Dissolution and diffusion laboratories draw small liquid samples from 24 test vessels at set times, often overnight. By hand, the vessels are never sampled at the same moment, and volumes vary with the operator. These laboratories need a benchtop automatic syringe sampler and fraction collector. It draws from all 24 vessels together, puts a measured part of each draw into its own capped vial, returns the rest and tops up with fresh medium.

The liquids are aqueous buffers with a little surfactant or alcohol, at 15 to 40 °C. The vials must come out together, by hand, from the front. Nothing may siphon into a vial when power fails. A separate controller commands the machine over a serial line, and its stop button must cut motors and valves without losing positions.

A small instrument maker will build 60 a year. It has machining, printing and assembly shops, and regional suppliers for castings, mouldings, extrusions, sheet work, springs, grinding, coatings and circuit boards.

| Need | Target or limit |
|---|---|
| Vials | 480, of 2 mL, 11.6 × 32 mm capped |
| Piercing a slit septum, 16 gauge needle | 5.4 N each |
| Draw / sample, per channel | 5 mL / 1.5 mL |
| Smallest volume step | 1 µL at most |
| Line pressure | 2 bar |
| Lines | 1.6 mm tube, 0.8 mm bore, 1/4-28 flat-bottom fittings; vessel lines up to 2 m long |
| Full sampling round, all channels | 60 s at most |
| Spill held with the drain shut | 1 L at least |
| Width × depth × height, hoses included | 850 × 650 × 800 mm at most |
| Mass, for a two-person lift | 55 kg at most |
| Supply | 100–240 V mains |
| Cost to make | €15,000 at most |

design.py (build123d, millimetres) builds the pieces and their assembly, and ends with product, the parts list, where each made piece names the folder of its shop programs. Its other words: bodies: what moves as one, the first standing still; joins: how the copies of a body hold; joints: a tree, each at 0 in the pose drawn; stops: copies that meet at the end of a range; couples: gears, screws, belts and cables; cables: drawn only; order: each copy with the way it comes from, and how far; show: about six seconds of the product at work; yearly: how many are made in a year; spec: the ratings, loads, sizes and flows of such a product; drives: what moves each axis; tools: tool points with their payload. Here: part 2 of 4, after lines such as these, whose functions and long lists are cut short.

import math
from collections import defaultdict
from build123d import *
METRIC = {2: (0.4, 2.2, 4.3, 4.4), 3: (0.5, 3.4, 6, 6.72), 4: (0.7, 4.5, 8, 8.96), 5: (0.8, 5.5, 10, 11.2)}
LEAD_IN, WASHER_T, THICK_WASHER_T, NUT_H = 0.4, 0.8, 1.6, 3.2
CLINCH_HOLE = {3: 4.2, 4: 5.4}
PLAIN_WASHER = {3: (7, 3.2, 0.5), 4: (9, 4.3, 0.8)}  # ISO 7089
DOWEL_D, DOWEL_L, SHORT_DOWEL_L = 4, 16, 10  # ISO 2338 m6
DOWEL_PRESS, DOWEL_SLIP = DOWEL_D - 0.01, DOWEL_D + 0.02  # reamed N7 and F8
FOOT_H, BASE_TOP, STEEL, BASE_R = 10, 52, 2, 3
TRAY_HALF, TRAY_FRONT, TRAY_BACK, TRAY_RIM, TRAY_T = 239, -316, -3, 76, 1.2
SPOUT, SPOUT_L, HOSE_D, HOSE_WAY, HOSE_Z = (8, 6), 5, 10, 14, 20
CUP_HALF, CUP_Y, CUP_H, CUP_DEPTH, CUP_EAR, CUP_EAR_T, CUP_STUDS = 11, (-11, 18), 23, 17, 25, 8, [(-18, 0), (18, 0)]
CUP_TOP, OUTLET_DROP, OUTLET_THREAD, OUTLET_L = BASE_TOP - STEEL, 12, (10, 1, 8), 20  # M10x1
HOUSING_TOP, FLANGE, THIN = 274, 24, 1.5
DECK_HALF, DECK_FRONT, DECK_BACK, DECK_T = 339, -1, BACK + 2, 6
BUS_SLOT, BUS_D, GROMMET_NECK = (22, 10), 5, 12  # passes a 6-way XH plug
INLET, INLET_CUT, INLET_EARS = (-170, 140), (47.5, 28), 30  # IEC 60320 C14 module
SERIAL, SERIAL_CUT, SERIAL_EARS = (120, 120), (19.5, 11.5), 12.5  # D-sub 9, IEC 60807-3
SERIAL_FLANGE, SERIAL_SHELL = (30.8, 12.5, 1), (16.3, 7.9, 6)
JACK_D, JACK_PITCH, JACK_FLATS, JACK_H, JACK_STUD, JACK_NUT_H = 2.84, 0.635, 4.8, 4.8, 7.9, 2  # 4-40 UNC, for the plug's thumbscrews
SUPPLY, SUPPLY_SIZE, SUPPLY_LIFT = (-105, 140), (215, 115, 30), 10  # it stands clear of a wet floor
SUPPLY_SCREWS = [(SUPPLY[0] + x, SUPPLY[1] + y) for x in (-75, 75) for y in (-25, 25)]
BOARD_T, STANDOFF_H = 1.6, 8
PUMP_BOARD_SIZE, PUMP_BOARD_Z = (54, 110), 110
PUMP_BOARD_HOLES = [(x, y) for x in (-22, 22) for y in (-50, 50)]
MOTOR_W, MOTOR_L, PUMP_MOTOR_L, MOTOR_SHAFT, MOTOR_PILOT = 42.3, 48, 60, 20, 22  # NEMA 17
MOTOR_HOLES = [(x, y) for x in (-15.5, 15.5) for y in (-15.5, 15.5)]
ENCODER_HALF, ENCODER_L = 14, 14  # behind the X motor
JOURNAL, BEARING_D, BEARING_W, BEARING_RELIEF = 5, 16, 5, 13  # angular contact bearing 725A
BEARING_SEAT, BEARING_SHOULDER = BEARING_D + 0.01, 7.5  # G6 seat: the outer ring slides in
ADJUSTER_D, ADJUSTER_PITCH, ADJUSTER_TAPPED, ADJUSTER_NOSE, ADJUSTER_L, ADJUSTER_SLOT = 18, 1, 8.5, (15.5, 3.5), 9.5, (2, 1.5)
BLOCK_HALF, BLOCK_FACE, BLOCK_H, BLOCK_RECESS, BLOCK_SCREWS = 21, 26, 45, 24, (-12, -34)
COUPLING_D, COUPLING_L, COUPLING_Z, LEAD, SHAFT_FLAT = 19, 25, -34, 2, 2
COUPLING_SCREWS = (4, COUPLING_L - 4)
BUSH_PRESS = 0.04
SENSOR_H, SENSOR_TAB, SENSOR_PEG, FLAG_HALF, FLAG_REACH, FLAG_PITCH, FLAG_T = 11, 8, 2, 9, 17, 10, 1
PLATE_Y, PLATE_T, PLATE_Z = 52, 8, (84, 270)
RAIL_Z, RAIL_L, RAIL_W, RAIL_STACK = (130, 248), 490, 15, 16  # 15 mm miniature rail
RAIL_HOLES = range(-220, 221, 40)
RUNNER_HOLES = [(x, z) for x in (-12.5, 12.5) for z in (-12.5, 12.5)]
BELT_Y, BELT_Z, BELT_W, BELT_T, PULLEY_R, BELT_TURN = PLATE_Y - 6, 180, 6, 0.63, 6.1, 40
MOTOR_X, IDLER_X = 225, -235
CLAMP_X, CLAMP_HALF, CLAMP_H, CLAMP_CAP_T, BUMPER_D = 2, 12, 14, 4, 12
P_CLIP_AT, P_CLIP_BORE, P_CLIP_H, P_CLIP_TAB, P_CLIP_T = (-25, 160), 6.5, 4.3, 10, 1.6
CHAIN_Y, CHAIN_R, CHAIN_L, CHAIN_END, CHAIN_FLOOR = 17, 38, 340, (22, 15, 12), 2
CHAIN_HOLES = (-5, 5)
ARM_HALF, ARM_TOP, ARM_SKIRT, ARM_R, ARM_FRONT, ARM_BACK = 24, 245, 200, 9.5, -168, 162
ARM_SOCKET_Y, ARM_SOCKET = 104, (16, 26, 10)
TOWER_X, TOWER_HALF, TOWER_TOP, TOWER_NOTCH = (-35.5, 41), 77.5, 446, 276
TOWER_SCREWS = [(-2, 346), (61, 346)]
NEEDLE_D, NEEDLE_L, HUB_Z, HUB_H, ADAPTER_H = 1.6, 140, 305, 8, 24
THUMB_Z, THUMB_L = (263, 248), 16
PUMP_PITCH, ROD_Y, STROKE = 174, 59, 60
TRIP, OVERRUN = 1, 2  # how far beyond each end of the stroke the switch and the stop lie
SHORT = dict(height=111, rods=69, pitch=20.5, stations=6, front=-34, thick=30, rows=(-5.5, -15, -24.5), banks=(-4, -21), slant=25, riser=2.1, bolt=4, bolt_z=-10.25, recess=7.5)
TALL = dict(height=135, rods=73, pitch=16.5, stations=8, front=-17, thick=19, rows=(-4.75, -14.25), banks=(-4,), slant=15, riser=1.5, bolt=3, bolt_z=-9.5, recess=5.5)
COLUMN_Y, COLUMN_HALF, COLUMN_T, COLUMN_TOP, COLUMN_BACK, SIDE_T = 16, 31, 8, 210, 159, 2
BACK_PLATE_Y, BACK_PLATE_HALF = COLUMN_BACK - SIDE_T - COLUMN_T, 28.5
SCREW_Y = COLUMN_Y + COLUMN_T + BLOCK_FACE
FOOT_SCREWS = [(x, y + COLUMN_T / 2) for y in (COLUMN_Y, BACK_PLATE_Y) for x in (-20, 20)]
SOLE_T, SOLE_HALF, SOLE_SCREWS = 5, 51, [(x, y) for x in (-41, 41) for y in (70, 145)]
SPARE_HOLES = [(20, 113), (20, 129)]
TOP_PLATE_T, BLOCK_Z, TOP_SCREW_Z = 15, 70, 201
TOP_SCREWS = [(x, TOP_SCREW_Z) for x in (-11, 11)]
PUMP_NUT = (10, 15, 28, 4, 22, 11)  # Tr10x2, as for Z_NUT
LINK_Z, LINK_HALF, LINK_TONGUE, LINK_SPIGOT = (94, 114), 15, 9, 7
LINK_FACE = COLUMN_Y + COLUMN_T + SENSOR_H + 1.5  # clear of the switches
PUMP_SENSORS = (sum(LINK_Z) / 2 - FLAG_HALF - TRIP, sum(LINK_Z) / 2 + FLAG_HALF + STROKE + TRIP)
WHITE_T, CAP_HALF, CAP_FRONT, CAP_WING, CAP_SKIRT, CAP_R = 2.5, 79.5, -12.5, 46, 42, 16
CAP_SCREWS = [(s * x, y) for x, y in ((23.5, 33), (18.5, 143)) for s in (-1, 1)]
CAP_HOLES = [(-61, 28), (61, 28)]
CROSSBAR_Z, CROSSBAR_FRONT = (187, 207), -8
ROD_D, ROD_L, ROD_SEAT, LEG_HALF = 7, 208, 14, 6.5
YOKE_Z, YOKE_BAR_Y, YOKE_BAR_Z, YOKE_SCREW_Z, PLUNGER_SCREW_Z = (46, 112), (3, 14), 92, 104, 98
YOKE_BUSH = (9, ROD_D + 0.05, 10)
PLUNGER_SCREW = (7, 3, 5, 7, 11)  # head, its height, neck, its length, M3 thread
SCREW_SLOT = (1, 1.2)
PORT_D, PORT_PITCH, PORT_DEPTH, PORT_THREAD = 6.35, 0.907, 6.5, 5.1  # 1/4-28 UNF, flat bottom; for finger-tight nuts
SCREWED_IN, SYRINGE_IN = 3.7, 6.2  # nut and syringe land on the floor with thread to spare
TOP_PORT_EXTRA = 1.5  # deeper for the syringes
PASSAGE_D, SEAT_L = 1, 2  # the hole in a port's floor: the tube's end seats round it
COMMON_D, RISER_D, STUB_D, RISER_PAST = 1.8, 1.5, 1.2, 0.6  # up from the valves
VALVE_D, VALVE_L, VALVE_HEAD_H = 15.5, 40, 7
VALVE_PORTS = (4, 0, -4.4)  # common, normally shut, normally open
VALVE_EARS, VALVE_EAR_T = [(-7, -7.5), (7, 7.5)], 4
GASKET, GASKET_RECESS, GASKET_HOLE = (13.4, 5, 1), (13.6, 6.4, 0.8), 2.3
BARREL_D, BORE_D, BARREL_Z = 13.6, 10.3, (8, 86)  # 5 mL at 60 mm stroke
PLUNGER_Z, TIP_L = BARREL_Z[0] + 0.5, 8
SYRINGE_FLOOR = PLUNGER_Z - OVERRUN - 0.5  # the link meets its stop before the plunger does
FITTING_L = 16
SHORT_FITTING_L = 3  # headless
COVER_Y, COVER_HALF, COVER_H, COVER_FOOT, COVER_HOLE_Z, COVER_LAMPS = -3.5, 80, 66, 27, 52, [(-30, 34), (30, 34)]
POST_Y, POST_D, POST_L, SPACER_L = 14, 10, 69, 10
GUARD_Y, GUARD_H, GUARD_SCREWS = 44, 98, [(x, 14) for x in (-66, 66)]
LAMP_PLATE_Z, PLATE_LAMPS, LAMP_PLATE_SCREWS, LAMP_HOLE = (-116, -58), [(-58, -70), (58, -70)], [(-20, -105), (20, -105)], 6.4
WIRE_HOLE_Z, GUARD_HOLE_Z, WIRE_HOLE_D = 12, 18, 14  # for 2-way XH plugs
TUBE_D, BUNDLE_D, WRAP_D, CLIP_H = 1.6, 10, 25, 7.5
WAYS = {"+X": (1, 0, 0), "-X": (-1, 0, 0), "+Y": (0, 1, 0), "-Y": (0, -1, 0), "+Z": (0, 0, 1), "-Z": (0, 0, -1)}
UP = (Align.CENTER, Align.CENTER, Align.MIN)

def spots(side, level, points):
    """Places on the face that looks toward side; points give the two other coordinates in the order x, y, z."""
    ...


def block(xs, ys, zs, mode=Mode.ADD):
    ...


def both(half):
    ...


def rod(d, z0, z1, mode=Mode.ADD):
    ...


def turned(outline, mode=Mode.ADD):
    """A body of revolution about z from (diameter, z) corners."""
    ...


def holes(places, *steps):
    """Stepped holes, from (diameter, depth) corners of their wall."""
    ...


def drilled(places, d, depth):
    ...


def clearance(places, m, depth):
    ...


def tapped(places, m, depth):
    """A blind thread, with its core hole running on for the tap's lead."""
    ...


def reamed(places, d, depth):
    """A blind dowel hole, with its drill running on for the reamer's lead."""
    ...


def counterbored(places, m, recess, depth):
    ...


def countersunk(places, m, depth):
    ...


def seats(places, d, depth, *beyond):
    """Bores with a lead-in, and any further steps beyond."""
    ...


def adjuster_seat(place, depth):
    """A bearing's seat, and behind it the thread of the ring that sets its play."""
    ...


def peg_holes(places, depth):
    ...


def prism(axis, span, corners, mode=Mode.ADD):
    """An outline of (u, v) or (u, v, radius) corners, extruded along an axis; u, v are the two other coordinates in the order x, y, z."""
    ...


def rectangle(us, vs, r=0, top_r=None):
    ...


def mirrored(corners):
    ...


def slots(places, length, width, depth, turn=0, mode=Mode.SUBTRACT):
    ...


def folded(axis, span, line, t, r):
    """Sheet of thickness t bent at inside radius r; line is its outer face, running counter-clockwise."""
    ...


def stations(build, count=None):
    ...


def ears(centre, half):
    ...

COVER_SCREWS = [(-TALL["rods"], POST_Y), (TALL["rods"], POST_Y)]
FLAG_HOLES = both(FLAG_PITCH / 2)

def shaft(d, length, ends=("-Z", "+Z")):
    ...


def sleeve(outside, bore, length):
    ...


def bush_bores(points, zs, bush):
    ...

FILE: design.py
def make_tower_cover():
    bend, (left, right) = 2 * THIN, (TOWER_X[0] + THIN, TOWER_X[1])
    with BuildPart() as cover:
        folded("Z", (TOWER_NOTCH, TOWER_TOP - bend), [(left, -TOWER_HALF), (right, -TOWER_HALF), (right, TOWER_HALF), (left, TOWER_HALF)], THIN, THIN)
        folded("Y", both(TOWER_HALF - bend), [(right, TOWER_NOTCH), (right, TOWER_TOP), (left, TOWER_TOP)], THIN, THIN)
        block((left, right - bend), both(TOWER_HALF - THIN - 0.2), (TOWER_TOP - THIN, TOWER_TOP))
        for ys in ((-TOWER_HALF, THIN - TOWER_HALF), (TOWER_HALF - THIN, TOWER_HALF)):
            block((left, right - bend), ys, (TOWER_NOTCH, TOWER_TOP))
            block((left, right - 5.5), ys, (ARM_TOP + 0.5, TOWER_NOTCH))
    return cover.part


def make_tower_side():
    with BuildPart() as side:
        prism("X", (TOWER_X[0], TOWER_X[0] + THIN), rectangle(both(TOWER_HALF), (ARM_TOP + 0.5, TOWER_TOP), 1))
        clearance(spots("-X", TOWER_X[0], TOWER_SCREWS), 4, THIN)
    return side.part


# Pumps

LINK_X = LINK_HALF + FLAG_T / 2
SENSOR_SCREWS = [(LINK_X, PUMP_SENSORS[0] - SENSOR_TAB), (LINK_X, PUMP_SENSORS[1] + SENSOR_TAB)]
PUMP_BLOCK_SCREWS = [(0, BLOCK_Z + z) for z in BLOCK_SCREWS]


def manifold_screws(build):
    return [(x, build["bolt_z"]) for x in both(build["pitch"])]


def manifold_dowels(build):
    """They take the syringes' force; the two screws only hold the manifold to the column."""
    return [(x, build["bolt_z"]) for x in both(build["pitch"] / 2)]


def column(build):
    foot = -build["height"]
    with BuildPart() as plate:
        block(both(COLUMN_HALF), (COLUMN_Y, COLUMN_Y + COLUMN_T), (foot, COLUMN_TOP))
        slots(spots("-Y", COLUMN_Y, [(0, (sum(LINK_Z) + STROKE) / 2)]), LINK_Z[1] - LINK_Z[0] + STROKE + 2 * OVERRUN, LINK_TONGUE + 0.6, COLUMN_T, 90)
        countersunk(spots("-Y", COLUMN_Y, PUMP_BLOCK_SCREWS), 4, COLUMN_T)
        clearance(spots("-Y", COLUMN_Y, TOP_SCREWS), 4, COLUMN_T)
        drilled(spots("-Y", COLUMN_Y, manifold_screws(build)), build["bolt"], COLUMN_T)
        drilled(spots("-Y", COLUMN_Y, manifold_dowels(build)), DOWEL_PRESS, COLUMN_T)
        drilled(spots("-Y", COLUMN_Y, SENSOR_SCREWS + SPARE_HOLES + (LAMP_PLATE_SCREWS if build is TALL else [])), 3, COLUMN_T)
        peg_holes(spots("+Y", COLUMN_Y + COLUMN_T, [(LINK_X, z) for z in PUMP_SENSORS]), 3)
        drilled(spots("-Y", COLUMN_Y, [(0, foot + WIRE_HOLE_Z)]), WIRE_HOLE_D, COLUMN_T)
        tapped(spots("-Z", foot, FOOT_SCREWS[:2]), 4, 13)
    return plate.part


def make_short_column():
    return column(SHORT)


def make_tall_column():
    return column(TALL)


def side_screws(build):
    return [(x, z) for x in (-20, 20) for z in (30 - build["height"], COLUMN_TOP - 30)]


def board_screws(build):
    return [(x, PUMP_BOARD_Z - build["height"] + y) for x, y in PUMP_BOARD_HOLES]


def back_plate(build):
    back = BACK_PLATE_Y + COLUMN_T
    with BuildPart() as plate:
        block(both(BACK_PLATE_HALF), (BACK_PLATE_Y, back), (-build["height"], COLUMN_TOP))
        prism("Y", (BACK_PLATE_Y, back), rectangle(both(14), (PUMP_BOARD_Z + 64 - build["height"], COLUMN_TOP - 22), 6), Mode.SUBTRACT)
        prism("Y", (BACK_PLATE_Y, back), rectangle(both(14), (22 - build["height"], PUMP_BOARD_Z + 46 - build["height"]), 6), Mode.SUBTRACT)
        countersunk(spots("+Y", back, TOP_SCREWS), 4, COLUMN_T)
        drilled(spots("+Y", back, side_screws(build) + board_screws(build)), 3, COLUMN_T)
        tapped(spots("-Z", -build["height"], FOOT_SCREWS[2:]), 4, 13)
    return plate.part


def make_short_back_plate():
    return back_plate(SHORT)


def make_tall_back_plate():
    return back_plate(TALL)


def make_sole_plate():
    """Makes a pump one module, which four screws from above hold on the deck."""
    with BuildPart() as sole:
        prism("Z", (-SOLE_T, 0), rectangle(both(SOLE_HALF), (COLUMN_Y - 5, COLUMN_BACK), 3))
        prism("Z", (-SOLE_T, 0), rectangle(both(COLUMN_HALF), (COLUMN_Y + 2 * COLUMN_T, BACK_PLATE_Y - COLUMN_T), 5), Mode.SUBTRACT)
        countersunk(spots("-Z", -SOLE_T, FOOT_SCREWS) + spots("+Z", 0, SOLE_SCREWS), 4, SOLE_T)
    return sole.part


def column_side(build):
    """The right half of a column's cover; turned over, it is the left half."""
    outer = COLUMN_HALF + SIDE_T
    with BuildPart() as side:
        folded("Z", (0.3 - build["height"], COLUMN_TOP - 0.3), [(outer, COLUMN_Y), (outer, COLUMN_BACK), (0.3, COLUMN_BACK)], SIDE_T, SIDE_T)
        clearance(spots("+Y", COLUMN_BACK, side_screws(build)[2:]), 3, SIDE_T)
    return side.part


def make_short_column_side():
    return column_side(SHORT)


def make_tall_column_side():
    return column_side(TALL)


def make_top_plate():
    zs = (COLUMN_TOP - TOP_PLATE_T, COLUMN_TOP)
    with BuildPart() as plate:
        block(both(COLUMN_HALF), (COLUMN_Y + COLUMN_T, BACK_PLATE_Y), zs)
        prism("Z", zs, rectangle(both(22), (70, 130), 8), Mode.SUBTRACT)
        adjuster_seat(spots("-Z", zs[0], [(0, SCREW_Y)]), TOP_PLATE_T)
        tapped(spots("+Z", COLUMN_TOP, CAP_SCREWS), 3, 7)
        tapped(spots("-Y", COLUMN_Y + COLUMN_T, TOP_SCREWS) + spots("+Y", BACK_PLATE_Y, TOP_SCREWS), 4, 9)
    return plate.part


def make_top_cap():
    top, stem, bend = COLUMN_TOP + WHITE_T, COLUMN_HALF + SIDE_T, 2 * WHITE_T
    half = [(CAP_HALF, CAP_FRONT + bend), (CAP_HALF, CAP_WING, CAP_R), (stem, CAP_WING, CAP_R), (stem, COLUMN_BACK, 2)]
    with BuildPart() as cap:
        folded("X", both(CAP_HALF), [(CAP_FRONT + 2 * bend, top), (CAP_FRONT, top), (CAP_FRONT, top - CAP_SKIRT)], WHITE_T, WHITE_T)
        fillet(cap.edges().filter_by(Axis.Y).group_by(Axis.Z)[0], CAP_R)
        prism("Z", (COLUMN_TOP, top), half + mirrored(half))
        countersunk(spots("+Z", top, CAP_SCREWS), 3, WHITE_T)
        drilled(spots("+Z", top, CAP_HOLES), 5, WHITE_T)
    return cap.part


def rods(build):
    return [(x, 0) for x in both(build["rods"])]

def crossbar(build):
    with BuildPart() as bar:
        block(both(build["rods"] + LEG_HALF), (CROSSBAR_FRONT, COLUMN_Y), CROSSBAR_Z)
        seats(spots("-Z", CROSSBAR_Z[0], rods(build)), ROD_D, ROD_L - ROD_SEAT - CROSSBAR_Z[0])
        countersunk(spots("+Z", CROSSBAR_Z[1], rods(build)), 4, CROSSBAR_Z[1] - CROSSBAR_Z[0])
        counterbored(spots("-Y", CROSSBAR_FRONT, TOP_SCREWS), 4, 5, COLUMN_Y - CROSSBAR_FRONT)
    return bar.part


def make_narrow_crossbar():
    return crossbar(SHORT)


def make_wide_crossbar():
    return crossbar(TALL)


def yoke(build):
    outer, inner, (face, back) = build["rods"] + LEG_HALF, build["rods"] - LEG_HALF, YOKE_BAR_Y
    with BuildPart() as body:
        half = [(outer, YOKE_Z[1]), (outer, YOKE_Z[0]), (inner, YOKE_Z[0]), (inner, YOKE_BAR_Z, 4.5)]
        prism("Y", (-LEG_HALF, back), half + mirrored(half))
        block(both(inner), (-LEG_HALF, face), YOKE_Z, Mode.SUBTRACT)
        bush_bores(rods(build), YOKE_Z, YOKE_BUSH)
        drilled(spots("-Y", face, [(x, PLUNGER_SCREW_Z) for x in stations(build)]), 3, back - face)
        seats(spots("+Y", back, [(0, YOKE_SCREW_Z)]), LINK_SPIGOT, 2.5, (4.5, 2.5), (4.5, back - face))
    return body.part


def make_narrow_yoke():
    return yoke(SHORT)


def make_wide_yoke():
    return yoke(TALL)


def make_guide_rod():
    """Screwed to the crossbar only. Its foot stands in a seat two diameters deep, so that no screw's preload bears on the manifold's plastic."""
    return shaft(ROD_D, ROD_L, ["+Z"])


LINK_FLAG_Y = COLUMN_Y + COLUMN_T + 4 + FLAG_REACH
PUMP_NUT_SCREWS = [(x, SCREW_Y) for x in both(PUMP_NUT[5])]


def make_drive_link():
    height, face = LINK_Z[1] - LINK_Z[0], YOKE_BAR_Y[1]
    with BuildPart() as link:
        block(both(LINK_HALF), (LINK_FACE, SCREW_Y + LINK_HALF), LINK_Z)
        slots(spots("-Y", face, [(0, YOKE_SCREW_Z)]), height, LINK_TONGUE, LINK_FACE - face, 90, Mode.ADD)
        with Locations(spots("-Y", face, [(0, YOKE_SCREW_Z)])):
            Cylinder((LINK_SPIGOT - 0.1) / 2, 2, align=UP)
        tapped(spots("-Y", face - 2, [(0, YOKE_SCREW_Z)]), 4, 12)
        seats(spots("+Z", LINK_Z[1], [(0, SCREW_Y)]), PUMP_NUT[1] + 0.2, height)
        tapped(spots("+Z", LINK_Z[1], PUMP_NUT_SCREWS), 3, 7.5)
        tapped(spots("+X", LINK_HALF, [(LINK_FLAG_Y, YOKE_SCREW_Z + z) for z in FLAG_HOLES]), 3, 6)
    return link.part


def make_plunger_screw():
    head, head_h, neck, length, thread = PLUNGER_SCREW
    with BuildPart() as screw:
        turned([(0, -thread), (2.3, -thread), (3, 0.35 - thread), (3, -1), (2.3, -1), (2.3, 0), (neck, 0), (neck, length), (head, length), (head, length + head_h - 0.4), (head - 0.8, length + head_h), (0, length + head_h)])
        block(both(head), both(SCREW_SLOT[0] / 2), (length + head_h - SCREW_SLOT[1], length + head_h), Mode.SUBTRACT)
    return screw.part


def ports(places, extra=0):
    core = 5.5
    holes(places, (PORT_D, 0), (PORT_D, PORT_THREAD + extra), (core, PORT_THREAD + extra), (core, PORT_DEPTH + extra))


def slanted(xs, y, z, slant, d, rise):
    """Holes from the underside that lean toward the front, to a little past the passage that they meet."""
    start = 2
    depth = start + rise / math.cos(math.radians(slant)) + RISER_PAST
    holes([Pos(x, y, z) * Rot(180 + slant, 0, 0) * Pos(0, 0, start) for x in xs], (d, 0), (d, depth), (0.1, depth + 0.3 * d))


def valve_screws(build):
    return [(x + dx, y + dy) for y in build["banks"] for x in stations(build, 6) for dx, dy in VALVE_EARS]


def valve_ways(build):
    """Each syringe opens into the common port of its valve, and each front port into one of the others. The top row's riser leans away from the syringe's thread."""
    bottom, front = -build["thick"], build["front"]
    tapped(spots("-Z", bottom, valve_screws(build)), 2, 5)
    xs, (common, shut, idle), (top_row, *lower_rows) = stations(build, 6), VALVE_PORTS, build["rows"]
    rear_valve, front_valve, slant = build["banks"][0], build["banks"][-1], build["slant"]
    lean = math.tan(math.radians(slant))
    drilled(spots("+Z", 0, [(x, 0) for x in xs]), PASSAGE_D, -bottom)
    drilled(spots("-Z", bottom, [(x, 0) for x in xs]), COMMON_D, -bottom - PORT_DEPTH - TOP_PORT_EXTRA - SEAT_L)
    drilled(spots("-Y", front, [(x, top_row) for x in xs]), PASSAGE_D, rear_valve + shut - lean * (top_row - bottom) - front)
    slanted(xs, rear_valve + shut, bottom, slant, build["riser"], top_row - bottom)
    for z, port, d in zip(lower_rows[::-1], (idle, shut), (STUB_D, RISER_D)):
        drilled(spots("-Y", front, [(x, z) for x in xs]), PASSAGE_D, front_valve + port - front)
        drilled(spots("-Z", bottom, [(x, front_valve + port) for x in xs]), d, z - bottom + RISER_PAST)
    if build is SHORT:  # from the rear valve to the front one: two holes that meet
        rise = (rear_valve + idle - front_valve - common) / 2 / lean
        slanted(xs, front_valve + common, bottom, -slant, RISER_D, rise)
        slanted(xs, rear_valve + idle, bottom, slant, STUB_D, rise - RISER_PAST)


def bolt_holes(build, side, level, depth):
    wide, clear = PLAIN_WASHER[build["bolt"]][0] + 0.5, METRIC[build["bolt"]][1]
    holes(spots(side, level, manifold_screws(build)), (wide, 0), (wide, build["recess"]), (clear, build["recess"]), (clear, depth))


def manifold(build):
    bottom, front, xs = -build["thick"], build["front"], stations(build)
    with BuildPart() as body:
        block(both(build["rods"] + LEG_HALF), (front, COLUMN_Y), (bottom, 0))
        seats(spots("+Z", 0, rods(build)), ROD_D, ROD_SEAT, (4.5, ROD_SEAT), (4.5, -bottom))
        bolt_holes(build, "-Y", front, COLUMN_Y - front)
        reamed(spots("+Y", COLUMN_Y, manifold_dowels(build)), DOWEL_SLIP, DOWEL_L - COLUMN_T + 1)
        ports(spots("+Z", 0, [(x, 0) for x in xs]), TOP_PORT_EXTRA)
        ports(spots("-Y", front, [(x, z) for x in xs for z in build["rows"]]))
        valve_ways(build)
    return body.part


def make_deep_manifold():
    return manifold(SHORT)


def make_manifold():
    return manifold(TALL)


def make_lower_manifold():
    """It stands turned round, with its twelve working ports toward the guard. The ports on the side that faces the user are blind."""
    bottom, half, xs = -TALL["thick"], -TALL["front"], stations(TALL)
    with BuildPart() as body:
        block(both(TALL["rods"] + LEG_HALF), both(half), (bottom, 0))
        clearance(spots("+Z", 0, rods(TALL)), 4, -bottom)
        bolt_holes(TALL, "+Y", half, 2 * half)
        ports(spots("+Z", 0, [(x, 0) for x in xs]), TOP_PORT_EXTRA)
        ports(spots("+Y", half, [(x, z) for x in xs for z in TALL["rows"]]))
        ports(spots("-Y", -half, [(x, z) for x in stations(TALL, 6) for z in TALL["rows"]]))
        valve_ways(TALL)
    return body.part


POST_CROSS_Z = COVER_HOLE_Z - WHITE_T


def make_post():
    with BuildPart() as post:
        add(shaft(POST_D, POST_L))
        drilled(spots("-Y", -POST_D / 2, [(0, POST_CROSS_Z)]), 3, POST_D)
    return post.part


def upstand(half, height, foot, t, r):
    """A white guard: an upright with round corners, on a foot that points to the rear."""
    with BuildPart() as guard:
        folded("X", both(half), [(0, height), (0, 0), (foot, 0)], t, t)
        fillet(guard.edges().filter_by(Axis.Y).group_by(Axis.Z)[-1], r)
    return guard.part


def valve_cover(lamps):
    corners = [(x, COVER_HOLE_Z) for x, _ in COVER_SCREWS]
    with BuildPart() as cover:
        add(upstand(COVER_HALF, COVER_H, COVER_FOOT, WHITE_T, 9))
        clearance(spots("-Z", 0, [(x, y - COVER_Y) for x, y in COVER_SCREWS]), 4, WHITE_T)
        countersunk(spots("-Y", 0, corners), 3, WHITE_T)
        if lamps:
            drilled(spots("-Y", 0, lamps), LAMP_HOLE, WHITE_T)
    return cover.part


def make_lamp_cover():
    return valve_cover(COVER_LAMPS)


def make_valve_cover():
    return valve_cover([])


def make_guard():
    with BuildPart() as guard:
        add(upstand(CAP_HALF, GUARD_H, 22, SIDE_T, CAP_R))
        clearance(spots("-Z", 0, GUARD_SCREWS), 4, SIDE_T)
        drilled(spots("-Y", 0, [(0, GUARD_HOLE_Z)]), WIRE_HOLE_D, SIDE_T)  # passes the lower valves' plug
    return guard.part


def make_lamp_plate():
    with BuildPart() as plate:
        prism("Y", (COLUMN_Y - SIDE_T, COLUMN_Y), rectangle(both(CAP_HALF), LAMP_PLATE_Z, 3, CAP_R))
        drilled(spots("+Y", COLUMN_Y, PLATE_LAMPS), LAMP_HOLE, SIDE_T)
        clearance(spots("+Y", COLUMN_Y, LAMP_PLATE_SCREWS), 3, SIDE_T)
    return plate.part


# Bought parts

def revolved(outline):
    with BuildPart() as body:
        turned(outline)
    return body.part


def tube(outside, bore, z0, z1):
    return revolved([(bore, z0), (outside, z0), (outside, z1), (bore, z1)])


def make_screw(name):
    standard, size = name.split()
    d, length = map(float, size.lstrip("M").split("x"))
    shank = [(0, -length), (0.77 * d, -length), (d, 0.12 * d - length)]
    with BuildPart() as screw:
        if standard == "ISO4762":
            head, top = {2: 3.8, 3: 5.5, 4: 7, 5: 8.5}[d], d
            turned(shank + [(d, 0), (head, 0), (head, 0.9 * top), (0.9 * head, top), (0, top)])
        elif standard == "ISO7380":
            head, top = 1.9 * d, 0.55 * d
            turned(shank + [(d, 0), (head, 0), (head, 0.15 * top), (0.85 * head, 0.55 * top), (0.45 * head, top), (0, top)])
        elif standard == "ISO10642":
            head, top = 2.24 * d, 0
            turned(shank + [(d, -0.62 * d), (head, 0), (0, 0)])
        elif standard == "ISO4026":
            top = 0
            turned(shank + [(d, 0), (0, 0)])
        else:
            head, top = {3: (5.6, 2.4), 3.5: (6.6, 2.9), 4: (8, 3.1)}[d]
            tip = [(0, -length), (0.7, -length), (d, 2.8 - length)] if standard == "TAPPING" else shank
            turned(tip + [(d, 0), (head, 0), (head, 0.45 * top), (0.85 * head, 0.8 * top), (0.6 * head, top), (0, top)])
        if standard in ("ISO7045", "TAPPING"):
            block(both(0.55 * d), both(0.11 * d), (0.4 * top, top), Mode.SUBTRACT)
            block(both(0.11 * d), both(0.55 * d), (0.4 * top, top), Mode.SUBTRACT)
        else:
            with BuildSketch(Plane.XY.offset(top)):
                RegularPolygon({"ISO4762": 0.39, "ISO4026": 0.25}.get(standard, 0.31) * d, 6, major_radius=False)
            extrude(amount=-0.4 * d, mode=Mode.SUBTRACT)
    return screw.part


def hexagon_nut(d, flats, height):
    with BuildPart() as nut:
        with BuildSketch():
            RegularPolygon(flats / 2, 6, major_radius=False)
            Circle(d / 2, mode=Mode.SUBTRACT)
        extrude(amount=height)
    return nut.part


def standoff(d, flats, height, stud, depth):
    with BuildPart() as body:
        with BuildSketch():
            RegularPolygon(flats / 2, 6, major_radius=False)
        extrude(amount=height)
        rod(d, -stud, 0)
        rod(d, height - depth, height, Mode.SUBTRACT)
    return body.part


def make_tube_fitting():
    m, _, length = OUTLET_THREAD
    with BuildPart() as fitting:
        add(hexagon_nut(m, 17, 8))
        turned([(7, 1 - length), (m, 1 - length), (m, 0), (16, 0), (16, OUTLET_L - 3), (13, OUTLET_L - 3), (13, OUTLET_L - 1.5), (16, OUTLET_L - 1.5), (16, OUTLET_L), (HOSE_D, OUTLET_L), (HOSE_D, 3), (7, 3)])
    return fitting.part


def make_foot():
    return revolved([(0, -FOOT_H), (20, -FOOT_H), (24, 0), (4, 0), (4, 6), (0, 6)])


def make_bumper():
    return revolved([(0, -7), (4, -7), (4, 0), (BUMPER_D, 0), (BUMPER_D, 12), (BUMPER_D - 2, 13), (0, 13)])


def make_drain_plug():
    return revolved([(0, 1.5), (8, 1.5), (8, 0), (6, 0), (6, -TRAY_T), (8, -TRAY_T), (8, -6), (9, -6), (9, -16), (7, -18), (0, -18)])


def make_spout_stopper():
    """Low enough for the rack's middle leg, which has risen 10 there once the left end is lifted clear of the tray's rim."""
    bore, end = SPOUT[1], 1 - SPOUT_L
    return revolved([(0, end), (bore - 1, end), (bore, end + 1), (bore, 0), (12, 0), (12, 1.5), (bore, 1.5), (bore, 3.5), (10, 3.5), (10, 6), (0, 6)])


def make_earth_lug():
    with BuildPart() as lug:
        rod(8, 0, WASHER_T)
        block((0, 13), both(2), (0, WASHER_T))
        block((7, 13), both(2), (0, 4))
        drilled(spots("+X", 13, [(0, 2)]), 2.6, 5)
        drilled(spots("+Z", WASHER_T, [(0, 0)]), 4.3, WASHER_T)
    return lug.part


def clinch_nut(m, body, height):
    return revolved([(m, -0.9), (CLINCH_HOLE[m], -0.9), (CLINCH_HOLE[m], 0), (body, 0), (body, height), (m, height)])


def make_clinch_stud():
    return revolved([(0, 0), (4, 0), (4, 15.5), (3.1, 16), (0, 16)])


def dowel(length):
    return revolved([(0, 0), (DOWEL_D - 0.8, 0), (DOWEL_D, 0.4), (DOWEL_D, length - 0.4), (DOWEL_D - 0.8, length), (0, length)])


def plain_washer(m):
    outside, bore, thickness = PLAIN_WASHER[m]
    return tube(outside, bore, 0, thickness)


def slit_grommet(slot, grip, flange):
    """Slit at one end, so that it goes round a cable whose plug has passed the slot."""
    length, width = slot
    with BuildPart() as grommet:
        slots(spots("+Z", 1.2, [(0, 0)]), length + flange, width + flange, 1.2, mode=Mode.ADD)
        slots(spots("+Z", 0, [(0, 0)]), length, width, grip, mode=Mode.ADD)
        slots(spots("+Z", -grip, [(0, 0)]), length + 1, width + 1, 1.2, mode=Mode.ADD)
        slots(spots("+Z", 1.2, [(0, 0)]), length - 4, width - 4, grip + 2.4)
        block((0, length), both(0.1), (-grip - 1.2, 1.2), Mode.SUBTRACT)
    return grommet.part


def make_sealing_grommet():
    """Slit at one side, and pressed shut round its cable by the slot; its neck stands above any spill."""
    length, width = BUS_SLOT
    with BuildPart() as grommet:
        slots(spots("+Z", 2, [(0, 0)]), length + 4, width + 4, 2, mode=Mode.ADD)
        slots(spots("+Z", 0, [(0, 0)]), length, width, DECK_T, mode=Mode.ADD)
        slots(spots("+Z", -DECK_T, [(0, 0)]), length + 1, width + 1, 1.2, mode=Mode.ADD)
        turned([(0, 2), (width + 1, 2), (BUS_D + 2, GROMMET_NECK), (0, GROMMET_NECK)])
        rod(BUS_D, -DECK_T - 1.2, GROMMET_NECK, Mode.SUBTRACT)
    return grommet.part


def make_p_clip():
    """The cables run along y."""
    with BuildPart() as clip:
        block((0, P_CLIP_TAB + 4), both(4), (0, P_CLIP_T))
        with Locations(spots("+Y", 0, [(0, P_CLIP_H)])):
            Cylinder(P_CLIP_H - 0.05, 8)
            Cylinder(P_CLIP_BORE / 2, 8, mode=Mode.SUBTRACT)
        clearance(spots("+Z", P_CLIP_T, [(P_CLIP_TAB, 0)]), 3, P_CLIP_T)
    return clip.part


def make_chain_end():
    """The cables are tied to it; the chain leaves toward +x."""
    length, width, height = CHAIN_END
    with BuildPart() as end:
        prism("Y", both(width / 2), rectangle(both(length / 2), (0, height), 0, 4))
        block(both(length / 2), both(width / 2 - 2.5), (CHAIN_FLOOR, height), Mode.SUBTRACT)
        clearance(spots("+Z", CHAIN_FLOOR, [(x, 0) for x in CHAIN_HOLES]), 3, CHAIN_FLOOR)
    return end.part


def make_arm_socket():
    width, length, height = ARM_SOCKET
    with BuildPart() as socket:
        block(both(width / 2), both(length / 2), (0, height))
        for side in (-1, 1):
            block(both(width / 2 - 1), (side * 5, side * length / 2), (2, height - 2), Mode.SUBTRACT)
        clearance(spots("+Z", height, [(0, 0)]), 3, height)
    return socket.part


def stator(length):
    half = MOTOR_W / 2
    with BuildPart() as motor:
        block(both(half), both(half), (-length, 0))
        chamfer(motor.edges().filter_by(Axis.Z), 4)
        rod(MOTOR_PILOT, 0, 2)
        block(both(8), (half, half + 6), (1 - length, 10 - length))  # keyed socket
        rod(JOURNAL + 0.1, 2 - length, 2, Mode.SUBTRACT)
        rod(25.4, 8 - length, -8, Mode.SUBTRACT)
        drilled(spots("+Z", 0, MOTOR_HOLES), 3, 5)
    return motor.part


def make_x_stator():
    """With the encoder's cap on its rear."""
    with BuildPart() as motor:
        add(stator(MOTOR_L))
        block(both(ENCODER_HALF), both(ENCODER_HALF), (-MOTOR_L - ENCODER_L, -MOTOR_L))
    return motor.part


def rotor(length):
    with BuildPart() as motor:
        rod(JOURNAL, 2.1 - length, MOTOR_SHAFT)
        rod(25, 8.1 - length, -8.1)
        block(both(3), (SHAFT_FLAT, 3), (4, MOTOR_SHAFT), Mode.SUBTRACT)
    return motor.part


def make_coupling():
    with BuildPart() as coupling:
        add(tube(COUPLING_D, JOURNAL, 0, COUPLING_L))
        for z in (9, 12, 15):
            add(tube(COUPLING_D, COUPLING_D - 5, z, z + 1), mode=Mode.SUBTRACT)
        drilled(spots("+Y", COUPLING_D / 2, [(0, z) for z in COUPLING_SCREWS]), 3, COUPLING_D / 2)
    return coupling.part


def lead_screw(d, length):
    tail = COUPLING_Z + COUPLING_L - 10.5
    with BuildPart() as screw:
        turned([(0, tail), (JOURNAL - 1, tail), (JOURNAL, tail + 0.5), (JOURNAL, 0), (BEARING_SHOULDER, 0), (BEARING_SHOULDER, 1), (d, 1),
                (d, length - 1), (BEARING_SHOULDER, length - 1), (BEARING_SHOULDER, length), (JOURNAL, length), (JOURNAL, length + 4.5), (JOURNAL - 1, length + 5), (0, length + 5)])
        block(both(3), (SHAFT_FLAT, 3), (tail, tail + 10), Mode.SUBTRACT)
    return screw.part


def bearing_ring(inner):
    bore, outside = ((JOURNAL, JOURNAL), (8, 10)) if inner else ((8.1, 10.1), (BEARING_D, BEARING_D))
    return revolved([(bore[0], 0), (outside[0], 0), (outside[1], BEARING_W), (bore[1], BEARING_W)])


def lead_nut(d, body, flange, flange_t, length, radius):
    with BuildPart() as nut:
        turned([(d + 0.1, flange_t - length), (body, flange_t - length), (body, 0), (flange, 0), (flange, flange_t), (d + 0.1, flange_t)])
        clearance(spots("+Z", flange_t, [(0, y) for y in both(radius)]), 3, flange_t)
    return nut.part


def wrapped_bush(seat, bore, length):
    return sleeve(seat + BUSH_PRESS, bore, length)


def make_sensor():
    with BuildPart() as sensor:
        block(both(3), both(6.7), (0, SENSOR_H))
        block(both(3), both(2.5), (3, SENSOR_H), Mode.SUBTRACT)
        prism("Z", (0, 3), rectangle((2, SENSOR_TAB + 3.5), both(4), 1))
        drilled(spots("+Z", 3, [(SENSOR_TAB, 0)]), 3.2, 3)
        rod(SENSOR_PEG, -2, 0)
    return sensor.part


RAIL_SECTION = [(-7.5, 0), (7.5, 0), (7.5, 6), (6.3, 7.2), (7.5, 8.4), (7.5, 10), (-7.5, 10), (-7.5, 8.4), (-6.3, 7.2), (-7.5, 6)]


def make_rail():
    with BuildPart() as rail:
        prism("X", both(RAIL_L / 2), RAIL_SECTION)
        drilled(spots("-Z", 0, [(x, 0) for x in RAIL_HOLES]), 4, 8)
    return rail.part


def make_runner():
    with BuildPart() as runner:
        block(both(29.4), both(16), (4, RAIL_STACK))
        prism("X", both(30), [(y + math.copysign(0.05, y), z + 0.05 * (z == 10)) for y, z in RAIL_SECTION], Mode.SUBTRACT)
        drilled(spots("+Z", RAIL_STACK, RUNNER_HOLES), 3, 5)
    return runner.part


def belt_wheel(bore, hub):
    """About the middle of the belt; the hub points to -z."""
    lane = BELT_W / 2 + 0.5
    return revolved([(bore, -lane - hub), (16, -lane - hub), (16, -lane), (2 * PULLEY_R, -lane), (2 * PULLEY_R, lane), (16, lane), (16, lane + 1), (bore, lane + 1)])


def make_pulley():
    with BuildPart() as pulley:
        add(belt_wheel(JOURNAL, 8))
        drilled(spots("+Y", 8, [(0, -7.5)]), 3, 8)
    return pulley.part


def make_idler_hub():
    return revolved([(4, BELT_Y - PLATE_Y), (10, BELT_Y - PLATE_Y), (10, -4.6), (7, -4.6), (7, 4.6), (9, 4.6), (9, 5.4), (4, 5.4)])


def make_belt():
    with BuildPart() as belt:
        with BuildSketch():
            SlotCenterToCenter(MOTOR_X - IDLER_X, 2 * (PULLEY_R + BELT_T))
            SlotCenterToCenter(MOTOR_X - IDLER_X, 2 * PULLEY_R, mode=Mode.SUBTRACT)
        extrude(amount=BELT_W / 2, both=True)
    return belt.part


def make_power_supply():
    length, width, height = SUPPLY_SIZE
    with BuildPart() as supply:
        block(both(length / 2), both(width / 2), (0, height))
        block((length / 2 - 14, length / 2), both(width / 2 - 2), (14, height), Mode.SUBTRACT)  # terminal strip
        drilled(spots("+Z", height, [(-50, 0)]), 56, 2)  # fan
        drilled(spots("-Z", 0, [(x - SUPPLY[0], y - SUPPLY[1]) for x, y in SUPPLY_SCREWS]), 4, 5)
    return supply.part


def make_mains_inlet():
    width, height = INLET_CUT
    with BuildPart() as inlet:
        prism("Z", (-28, 0), rectangle(both(width / 2 - 0.3), both(height / 2 - 0.3), 1.5))
        prism("Z", (0, 2), rectangle(both(INLET_EARS + 4), both(height / 2 + 1.5), 2))
        prism("Z", (-8, 2), rectangle((-22, 2.5), both(8.5), 1), Mode.SUBTRACT)
        drilled(spots("+Z", 2, ears((0, 0), INLET_EARS)), 3.2, 2)
        block((10, 21), both(8), (2, 5))  # rocker
    return inlet.part


def make_serial_socket():
    (length, width, t), (wide, high, proud) = SERIAL_FLANGE, SERIAL_SHELL
    half = [(wide / 2 - 1, -high / 2, 2.5), (wide / 2 + 0.4, high / 2, 2.5)]
    with BuildPart() as socket:
        prism("Z", (-12, 0), rectangle(both(SERIAL_CUT[0] / 2 - 0.3), both(SERIAL_CUT[1] / 2 - 0.3), 1.5))
        prism("Z", (0, t), rectangle(both(length / 2), both(width / 2), 1))
        prism("Z", (t, t + proud), half + mirrored(half))
        drilled(spots("+Z", t + proud, [((k - 4) * 1.37, 1.42 * (-1) ** k) for k in range(9)]), 1.1, proud)
        drilled(spots("+Z", t, ears((0, 0), SERIAL_EARS)), 3.1, t)
    return socket.part


def make_stop_socket():
    return revolved([(0, -13), (6.5, -13), (6.5, -8), (8, -8), (8, 0), (10, 0), (10, 2), (5.6, 2), (5.6, -7), (0, -7)])


def make_needle():
    with BuildPart() as needle:
        add(tube(NEEDLE_D, 1.1, -NEEDLE_L, 0))
        prism("Y", both(1), [(-1, -NEEDLE_L - 0.1), (1, -NEEDLE_L - 0.1), (1, 0.9 - NEEDLE_L)], Mode.SUBTRACT)  # bevel
    return needle.part


def make_needle_hub():
    return revolved([(1.1, 0), (4, 0), (4.5, 3.5), (7.5, 5), (8, HUB_H), (1.1, HUB_H)])


def make_luer_adapter():
    return revolved([(1.1, 0), (9, 0), (9.5, 2), (9.5, 12), (7, 15), (3.2, 16), (2.4, 21), (3, 21), (2, ADAPTER_H), (1.1, ADAPTER_H)])


def make_thumb_screw():
    with BuildPart() as screw:
        turned([(0, -THUMB_L), (2.4, -THUMB_L), (3, 0.3 - THUMB_L), (3, 0), (8, 0), (8, 1.5), (5, 1.5), (5, 4), (10, 4), (10, 7), (9, 7.5), (0, 7.5)])
    return screw.part


def flutes(d, count, width, zs):
    with PolarLocations(d / 2 + width / 5, count):
        rod(width, *zs, Mode.SUBTRACT)


def make_syringe_nose():
    """It seals with its tip on the port's floor; the shoulder stays clear."""
    tip, end, top = -PORT_DEPTH - TOP_PORT_EXTRA, -SYRINGE_IN, BARREL_Z[0]
    with BuildPart() as nose:
        turned([(RISER_D, tip), (5, tip), (5, end), (PORT_D, end), (PORT_D, 0.5), (13, 0.5), (14.4, 1.2), (14.4, 4.6), (13.4, 4.6), (13.4, 5.2), (14.4, 5.2),
                (14.4, top - 0.5), (BARREL_D, top), (BORE_D, top), (BORE_D, SYRINGE_FLOOR), (RISER_D, SYRINGE_FLOOR)])
        flutes(14.4, 16, 1, (0, 4.8))
    return nose.part


def make_syringe_barrel():
    """A tick at every half millilitre."""
    with BuildPart() as barrel:
        add(tube(BARREL_D, BORE_D, *BARREL_Z))
        for k in range(1, 11):
            z = PLUNGER_Z + k * STROKE / 10
            block(both(4), (-BARREL_D, (0.15 if k % 2 else 0.35) - BARREL_D / 2), (z - 0.2, z + 0.2), Mode.SUBTRACT)
    return barrel.part


def make_barrel_guide():
    top = BARREL_Z[1]
    return revolved([(3.7, top - 7), (BORE_D, top - 7), (BORE_D, top - 6), (8.3, top - 6), (8.3, top - 4.5), (BORE_D, top - 4.5), (BORE_D, top), (15.5, top), (15.5, top + 2), (13, top + 3.5), (3.7, top + 3.5)])


def make_plunger():
    with BuildPart() as plunger:
        turned([(0, PLUNGER_Z + TIP_L), (3.5, PLUNGER_Z + TIP_L), (3.5, YOKE_BAR_Z), (7.5, YOKE_BAR_Z), (7.5, 102.5), (6.5, 103), (0, 103)])
        block(both(4), both(YOKE_BAR_Y[0]), (0, 103), Mode.INTERSECT)
        clearance(spots("-Y", -YOKE_BAR_Y[0], [(0, PLUNGER_SCREW_Z)]), 3, 2 * YOKE_BAR_Y[0])
    return plunger.part


def make_plunger_tip():
    top = PLUNGER_Z + TIP_L
    return revolved([(0, PLUNGER_Z), (BORE_D - 1, PLUNGER_Z), (BORE_D - 0.04, PLUNGER_Z + 1), (BORE_D - 0.04, top - 1), (8, top), (0, top)])


def make_valve():
    return revolved([(0, -VALVE_HEAD_H), (VALVE_D - 1.5, -VALVE_HEAD_H), (VALVE_D - 1.5, -VALVE_HEAD_H - 1), (VALVE_D, -VALVE_HEAD_H - 1),
                     (VALVE_D, 1 - VALVE_L), (VALVE_D - 2, -VALVE_L), (6, -VALVE_L), (6, -VALVE_L - 3), (0, -VALVE_L - 3)])


def make_valve_head():
    """Two screws draw its face onto the manifold. Without current its common port is joined to the normally open one."""
    (common, shut, idle), (x, y) = VALVE_PORTS, VALVE_EARS[1]
    with BuildPart() as head:
        rod(VALVE_D, -VALVE_HEAD_H, 0)
        slots(spots("+Z", 0, [(0, 0)]), 2 * math.hypot(x, y) + 4.4, 4.4, VALVE_EAR_T, math.degrees(math.atan2(y, x)), Mode.ADD)
        clearance(spots("+Z", 0, VALVE_EARS), 2, VALVE_EAR_T)
        slots(spots("+Z", 0, [(0, 0)]), *GASKET_RECESS, 90)
        drilled(spots("+Z", 0, [(0, shut)]), RISER_D, 2.5)
        drilled(spots("+Z", 0, [(0, common), (0, idle)]), RISER_D, 4.5)
        block(both(1), (idle - 1, common + 1), (-5.5, -3.5), Mode.SUBTRACT)
    return head.part


def make_valve_gasket():
    """It surrounds each port, and is squeezed by a fifth when the head's face lands."""
    proud = GASKET[2] - GASKET_RECESS[2]
    with BuildPart() as gasket:
        slots(spots("+Z", proud, [(0, 0)]), *GASKET, 90, Mode.ADD)
        drilled(spots("+Z", proud, [(0, y) for y in VALVE_PORTS]), GASKET_HOLE, GASKET[2])
    return gasket.part


def make_fitting():
    with BuildPart() as nut:
        turned([(TUBE_D + 0.1, -PORT_DEPTH), (5, -PORT_DEPTH), (5, -SCREWED_IN), (PORT_D, -SCREWED_IN), (PORT_D, 6), (8.8, 7), (8.8, FITTING_L - 0.5), (8, FITTING_L), (5.5, FITTING_L), (TUBE_D + 0.1, FITTING_L - 5)])
        flutes(8.8, 10, 1.2, (6, FITTING_L))
    return nut.part

def make_short_fitting():
    """A splined key turns it."""
    with BuildPart() as nut:
        turned([(TUBE_D + 0.1, -PORT_DEPTH), (5, -PORT_DEPTH), (5, -SCREWED_IN), (PORT_D, -SCREWED_IN), (PORT_D, SHORT_FITTING_L), (TUBE_D + 1, SHORT_FITTING_L), (TUBE_D + 0.1, SHORT_FITTING_L - 1)])
        flutes(PORT_D, 6, 1.2, (0.5, SHORT_FITTING_L))
    return nut.part


def make_lamp_bezel():
    return revolved([(0, -12), (6, -12), (6, 0), (9, 0), (8, 2), (5, 2), (5, -3), (0, -3)])


def make_lamp_lens():
    return revolved([(0, -3), (5, -3), (5, 2.5), (4, 4), (2, 4.8), (0, 5)])


def make_tube_clip():
    """Self-adhesive; it grips the bundle, which runs along y."""
    with BuildPart() as clip:
        prism("Z", (0, 1.5), rectangle(both(8), both(8), 1.5))
        with BuildSketch(Plane.XZ):
            with Locations((0, CLIP_H)):
                Circle(BUNDLE_D / 2 + 1.6)
                Circle(BUNDLE_D / 2, mode=Mode.SUBTRACT)
                Rectangle(4, 10, align=(Align.CENTER, Align.MIN), mode=Mode.SUBTRACT)
        extrude(amount=4, both=True)
    return clip.part


# The pieces, and how they go together

CREAM, WHITE, BLACK, BARE = "#ece7d6 paint", "#f3f3f6 paint", "#141416 anodised", "aluminium"
COLOURS = {"Red": "#d81f2c", "Blue": "#6fa6cf", "Black": "#17171a", "Green": "#2ba574", "Yellow": "#f1e28c", "White": "#f0efea"}
TUBE_COLOURS = ["#d01c28", "#1f4fc4", "#17171a", "#1f9658", "#f0cf2a", "#f2f1ec"]
MADE = {
    ("steel DC01", CREAM): ["Base", "Drip tray", "Tray end", "Left wall", "Right wall", "Front panel", "Drip lip", "Rear panel"],
    ("aluminium 5052-H32", CREAM): ["Arm cover", "Nose plate", "Needle guide", "Tower cover", "Tower side"],
    ("aluminium 5052-H32", WHITE): ["Deck", "Deck rim", "Top cap", "Short column side", "Tall column side", "Lamp cover", "Valve cover", "Guard", "Lamp plate", "Sole plate"],
    ("aluminium 5052-H32", BLACK): ["Belt guard", "Spine lid"],
    ("aluminium 6061-T6", BLACK): ["Rail plate", "Carriage", "Hanger", "Needle bar", "Short column", "Tall column", "Narrow crossbar", "Wide crossbar", "Narrow yoke", "Wide yoke"],
    ("aluminium 6061-T6", BARE): ["Belt clamp", "Clamp cap", "Spine", "Z base", "Z head", "Z upright", "Z slide", "Drive block", "Drive link", "Top plate", "Short back plate", "Tall back plate"],
    ("stainless steel 303", "stainless steel"): ["Guide rod", "Z rod", "Post", "Plunger screw"],
    ("stainless steel 304", "stainless steel"): ["Flag", "Chain bracket"],
    ("stainless steel 303", CREAM): ["Locating pin", "Key pin"],
    ("stainless steel 304", CREAM): ["Spout"],
    ("brass C360", "brass"): ["Bearing adjuster"],
    ("HDPE", "#f3f1e6 plastic"): ["Rack", "Rack leg", "Key leg", "Drain cup"],
    ("PPSU", "#c8b79b plastic"): ["Manifold", "Lower manifold", "Deep manifold"],
    ("acetal (POM)", "#e9e5d6 plastic"): ["Stop collar", "Stripper"],
    ("FR4", "#1d6b3a plastic"): ["Main board", "Pump board"],
}
PIECES = {name: {"folder": name.lower().replace(" ", "_"), "material": material, "finish": finish} for (material, finish), names in MADE.items() for name in names}


def thread(male, d, pitch, start, end):
    return {"male": male, "d": d, "pitch": pitch, "from": list(start), "to": list(end)}


def tapped_in(m, points, z0, z1):
    return [thread(False, m, METRIC[m][0], (*p, z0), (*p, z1)) for p in points]


def buy(name, what, material, finish, grams, threads=()):
    PIECES[name] = {"bought": what, "material": material, "finish": finish, "grams": grams, **({"threads": list(threads)} if threads else {})}


PIECES["Plunger screw"]["threads"] = [thread(True, 3, 0.5, (0, 0, -1), (0, 0, -PLUNGER_SCREW[4]))]
for name, build in (("Narrow yoke", SHORT), ("Wide yoke", TALL)):
    PIECES[name]["threads"] = [thread(False, 3, 0.5, *[(x, y, PLUNGER_SCREW_Z) for y in YOKE_BAR_Y]) for x in stations(build)]
PIECES["Bearing adjuster"]["threads"] = [thread(True, ADJUSTER_D, ADJUSTER_PITCH, (0, 0, ADJUSTER_NOSE[1]), (0, 0, ADJUSTER_L))]
PIECES["Drain cup"]["threads"] = [thread(False, *OUTLET_THREAD[:2], (0, CUP_Y[1], -OUTLET_DROP), (0, CUP_Y[1] - OUTLET_THREAD[2], -OUTLET_DROP))]
PIECES["Top plate"]["threads"] = [thread(False, ADJUSTER_D, ADJUSTER_PITCH, (0, SCREW_Y, COLUMN_TOP), (0, SCREW_Y, COLUMN_TOP - ADJUSTER_TAPPED))]
PIECES["Z base"]["threads"] = [thread(False, ADJUSTER_D, ADJUSTER_PITCH, (0, 0, ARM_TOP), (0, 0, ARM_TOP + ADJUSTER_TAPPED))]
STEPPER = "stepper motor NEMA 17, 1.8 deg, 0.55 N m, 24 V 1.5 A"
PUMP_STEPPER = "stepper motor NEMA 17, 60 long, 1.8 deg, 0.7 N m, 24 V 1.5 A"
X_STEPPER = f"{STEPPER}, with 1000-line encoder 5 V"
BEARING = "angular contact ball bearing 725A, 5 x 16 x 5, 30 deg"
VALVE = "three-way solenoid isolation valve 24 V 2 W, manifold mount: PEEK head with two M2 ears, FKM face gasket"
SYRINGE = "glass syringe 5 mL, 60 mm stroke, PTFE tip, 1/4-28 nose"
NEEDLE = "needle 16 gauge x 140 with luer hub and barb adapter"
RAIL = f"linear guide MGN15H, {RAIL_L} long, tapped from below"
IDLER = "GT2 idler pulley, 20 teeth, on two ball bearings, hub tapped M4"
PORT_NOSE = [thread(True, PORT_D, PORT_PITCH, (0, 0, 6), (0, 0, -SCREWED_IN))]
buy("Motor stator", STEPPER, "steel", "#26262a paint", 300, tapped_in(3, MOTOR_HOLES, 0, -5))
buy("Motor rotor", STEPPER, "steel", "steel", 70)
buy("X stator", X_STEPPER, "steel", "#26262a paint", 330, tapped_in(3, MOTOR_HOLES, 0, -5))
buy("X rotor", X_STEPPER, "steel", "steel", 70)
buy("Pump stator", PUMP_STEPPER, "steel", "#26262a paint", 400, tapped_in(3, MOTOR_HOLES, 0, -5))
buy("Pump rotor", PUMP_STEPPER, "steel", "steel", 95)
buy("Inner ring", BEARING, "steel", "steel", 1.6)
buy("Outer ring", BEARING, "steel", "steel", 3.2)
buy("Coupling", "beam coupling 5 x 5, 19 x 25", "aluminium", "aluminium", 14, [thread(False, 3, 0.5, (0, COUPLING_D / 2, z), (0, 2.5, z)) for z in COUPLING_SCREWS])
buy("Pump screw", "lead screw Tr10x2 with anti-backlash nut, ends turned", "stainless steel", "stainless steel", 70)
buy("Pump nut", "lead screw Tr10x2 with anti-backlash nut, ends turned", "acetal", "#6b4a3a plastic", 6)
buy("Z screw", "lead screw Tr8x2 with flanged nut, ends turned", "stainless steel", "stainless steel", 33)
buy("Z nut", "lead screw Tr8x2 with flanged nut, ends turned", "acetal", "black plastic", 3)
buy("Yoke bush", "wrapped PTFE-lined bush 7 x 9 x 10, for an H7 seat", "bronze", "nickel", 2)
buy("Z bush", "wrapped PTFE-lined bush 8 x 10 x 10, for an H7 seat", "bronze", "nickel", 2.2)
buy("Rail", RAIL, "steel", "steel", 520, tapped_in(4, [(x, 0) for x in RAIL_HOLES], 0, 8))
buy("Runner", RAIL, "steel", "steel", 92, tapped_in(3, RUNNER_HOLES, RAIL_STACK, RAIL_STACK - 5))
buy("Pulley", "GT2 pulley, 20 teeth, bore 5", "aluminium", "aluminium", 6, [thread(False, 3, 0.5, (0, 8, -7.5), (0, 2.5, -7.5))])
buy("Idler wheel", IDLER, "aluminium", "aluminium", 3)
buy("Idler hub", IDLER, "stainless steel", "stainless steel", 3, tapped_in(4, [(0, 0)], BELT_Y - PLATE_Y, 5.4))
buy("Belt", "toothed belt GT2, 6 wide, 960 long", "rubber", "black rubber", 8)
buy("Bumper", "rubber buffer 12 x 13 with M4 stud", "rubber", "black rubber", 3, [thread(True, 4, 0.7, (0, 0, 0), (0, 0, -7))])
buy("Foot", "rubber foot 24 x 10 with M4 stud", "rubber", "black rubber", 6, [thread(True, 4, 0.7, (0, 0, 0), (0, 0, 6))])
buy("Drain plug", "push-in rubber drain plug for a 6 mm hole", "rubber", "black rubber", 1)
buy("Spout stopper", f"push-in rubber stopper with grip, for a {SPOUT[1]} mm bore", "rubber", "black rubber", 0.6)
buy("Optical switch", "slotted optical switch 5 V, 5 mm slot", "PC", "black plastic", 2)
buy("Standoff", "hexagon standoff M3 x 8, male and female", "brass", "brass", 1.2, [thread(True, 3, 0.5, (0, 0, 0), (0, 0, -5)), thread(False, 3, 0.5, (0, 0, STANDOFF_H), (0, 0, 2))])
buy("Supply standoff", f"hexagon standoff M4 x {SUPPLY_LIFT}, male and female", "brass", "brass", 3, [thread(True, 4, 0.7, (0, 0, 0), (0, 0, -4)), thread(False, 4, 0.7, (0, 0, SUPPLY_LIFT), (0, 0, 2))])
buy("Tube fitting", f"push-in fitting M10x1 for {HOSE_D} mm tube, with sealing ring", "stainless steel", "stainless steel", 18, [thread(True, *OUTLET_THREAD[:2], (0, 0, 0), (0, 0, 1 - OUTLET_THREAD[2]))])
buy("Power supply", "enclosed power supply 100-240 V to 24 V 320 W with fan and terminal cover", "aluminium", "aluminium", 900, tapped_in(4, [(x - SUPPLY[0], y - SUPPLY[1]) for x, y in SUPPLY_SCREWS], 0, 5))
buy("Mains inlet", "IEC C14 inlet with switch and fuse, 250 V 6 A", "PA6", "black plastic", 35)
buy("Serial socket", "D-sub 9 panel socket", "steel", "zinc steel", 8)
buy("Jack post", "D-sub jack post 4-40 UNC, male and female", "brass", "nickel", 0.8, [thread(True, JACK_D, JACK_PITCH, (0, 0, 0), (0, 0, -JACK_STUD)), thread(False, JACK_D, JACK_PITCH, (0, 0, JACK_H), (0, 0, 1))])
buy("Jack nut", "hexagon lock nut 4-40 UNC", "steel", "zinc steel", 0.2, [thread(False, JACK_D, JACK_PITCH, (0, 0, 0), (0, 0, JACK_NUT_H))])
buy("Earth lug", "crimp ring terminal M4 for 1.5 mm2", "copper", "tin", 0.6)
buy("Lock washer", "serrated lock washer DIN 6798 A, M4", "steel", "zinc steel", 0.2)
buy("Thick washer", "thick washer DIN 7349, M4", "stainless steel", "stainless steel", 1.2)
buy("Grommet", f"slit sealing grommet with neck, IP54, for a {BUS_SLOT[0]} x {BUS_SLOT[1]} slot and a {BUS_D} mm cable", "rubber EPDM", "black rubber", 3)
buy("P-clip", "wrap-round nylon P-clip for 6.5 mm, M3", "PA6", "#e6e6dc plastic", 0.5)
buy("Cable bush", "slit rubber sleeve grommet for a 16 x 10 slot", "rubber", "black rubber", 1.5)
buy("Chain end", f"end bracket of an opening energy chain, 10 x 8 inside, R{CHAIN_R}, {CHAIN_L} long", "PA6", "black plastic", 2)
buy("Arm socket", "keyed 8-way in-line socket 3 A, with an M3 fixing hole", "PA6", "#e6e6dc plastic", 4)
buy("Idle sleeve", "stainless spacer 5 x 3.2 x 6", "stainless steel", "stainless steel", 0.5)
buy("Spacer", "nylon spacer 9 x 4.3 x 10", "PA6", "#ececec plastic", 0.6)
buy("Needle", NEEDLE, "stainless steel", "stainless steel", 1.2)
buy("Needle hub", NEEDLE, "PP", "#f6f6fa plastic", 0.2)
buy("Luer adapter", NEEDLE, "PP", "#e4e2e0 plastic", 0.8)
buy("Thumb screw", "nylon thumb screw M3 x 16", "PA6", "#e3e0d2 plastic", 0.6, [thread(True, 3, 0.5, (0, 0, 0), (0, 0, -THUMB_L))])
buy("Syringe nose", SYRINGE, "stainless steel", "#a89c88 steel", 9, [thread(True, PORT_D, PORT_PITCH, (0, 0, 0.5), (0, 0, -SYRINGE_IN))])
buy("Syringe barrel", SYRINGE, "glass", "clear", 11)
buy("Barrel guide", SYRINGE, "PTFE", "#f6f6f8 plastic", 2)
buy("Barrel ring", SYRINGE, "rubber", "black rubber", 0.1)
buy("Plunger", SYRINGE, "stainless steel", "stainless steel", 8)
buy("Plunger tip", SYRINGE, "PTFE", "#f6f6f8 plastic", 1.5)
buy("Valve", VALVE, "stainless steel", "stainless steel", 36)
buy("Valve head", VALVE, "PEEK", "#c8b79b plastic", 1.9)
buy("Valve gasket", VALVE, "rubber FKM", "black rubber", 0.1)
buy("Tube clip", "self-adhesive nylon clip for 10 mm bundles", "PA6", "#e6e6dc plastic", 0.8)
for colour, lens in (("Green", "#1c6b4a"), ("Red", "#6b1420")):
    buy(f"{colour} lamp", f"panel LED 24 V 10 mA, M6x0.5, {colour.lower()}", "PC", f"{lens} plastic", 0.1)
    buy(f"{colour} lamp bezel", f"panel LED 24 V 10 mA, M6x0.5, {colour.lower()}", "brass", "black paint", 2, [thread(True, 6, 0.5, (0, 0, 0), (0, 0, -12))])
buy("Panel nut", "panel nut M6x0.5", "brass", "brass", 0.5, [thread(False, 6, 0.5, (0, 0, 0), (0, 0, 2))])
for colour, shade in COLOURS.items():
    buy(f"{colour} fitting", f"flangeless nut 1/4-28 with ferrule for 1.6 mm tube, {colour.lower()}", "acetal", f"{shade} plastic", 0.9, PORT_NOSE)
buy("Short fitting", "short headless flangeless nut 1/4-28 with ferrule for 1.6 mm tube, natural", "acetal", "#e9e5d6 plastic", 0.35, [thread(True, PORT_D, PORT_PITCH, (0, 0, 0.5), (0, 0, -SCREWED_IN))])
PIECES.update({"Nut": {"bought": "ISO4032 M4"}, "Small nut": {"bought": "ISO4032 M3"}, "Washer M3": {"bought": "ISO7089 M3"}, "Washer M4": {"bought": "ISO7089 M4"},
               "Dowel": {"bought": f"ISO2338 {DOWEL_D}x{DOWEL_L}"}, "Short dowel": {"bought": f"ISO2338 {DOWEL_D}x{SHORT_DOWEL_L}"},
               "Clinch nut M3": {"bought": "CLINCH M3"}, "Clinch nut M4": {"bought": "CLINCH M4"}, "Clinch standoff": {"bought": "STANDOFF M3x10"},
               "Earth stud": {"bought": "STUD M4x16"}, "Clinch stud": {"bought": "STUD M4x16"}, "Stop socket": {"bought": "JACK 5.5x2.1"}, "Socket nut": {"bought": "ISO4035 M8x1"}})
SCREW_KINDS = {"Cap": "ISO4762", "Button": "ISO7380", "Flat": "ISO10642", "Pan": "ISO7045", "Set": "ISO4026", "Tapping": "TAPPING"}

PLACES, BODIES, JOINS, JOINTS, COUPLES, STOPS, DRIVES, CABLES = defaultdict(list), defaultdict(list, frame=[]), [], [], [], [], [], []
ORIGIN = Location()


def copy(piece, place, body="frame"):
    PLACES[piece].append(place)
    BODIES[body].append(f"{piece}-{len(PLACES[piece])}")
    return BODIES[body][-1]


def heading(place, way="+Z"):
    return [round(v, 4) + 0.0 for v in (place * Pos(WAYS[way])).position - place.position]


def point(place, *at):
    return [round(v, 2) for v in (place * Pos(*at)).position]
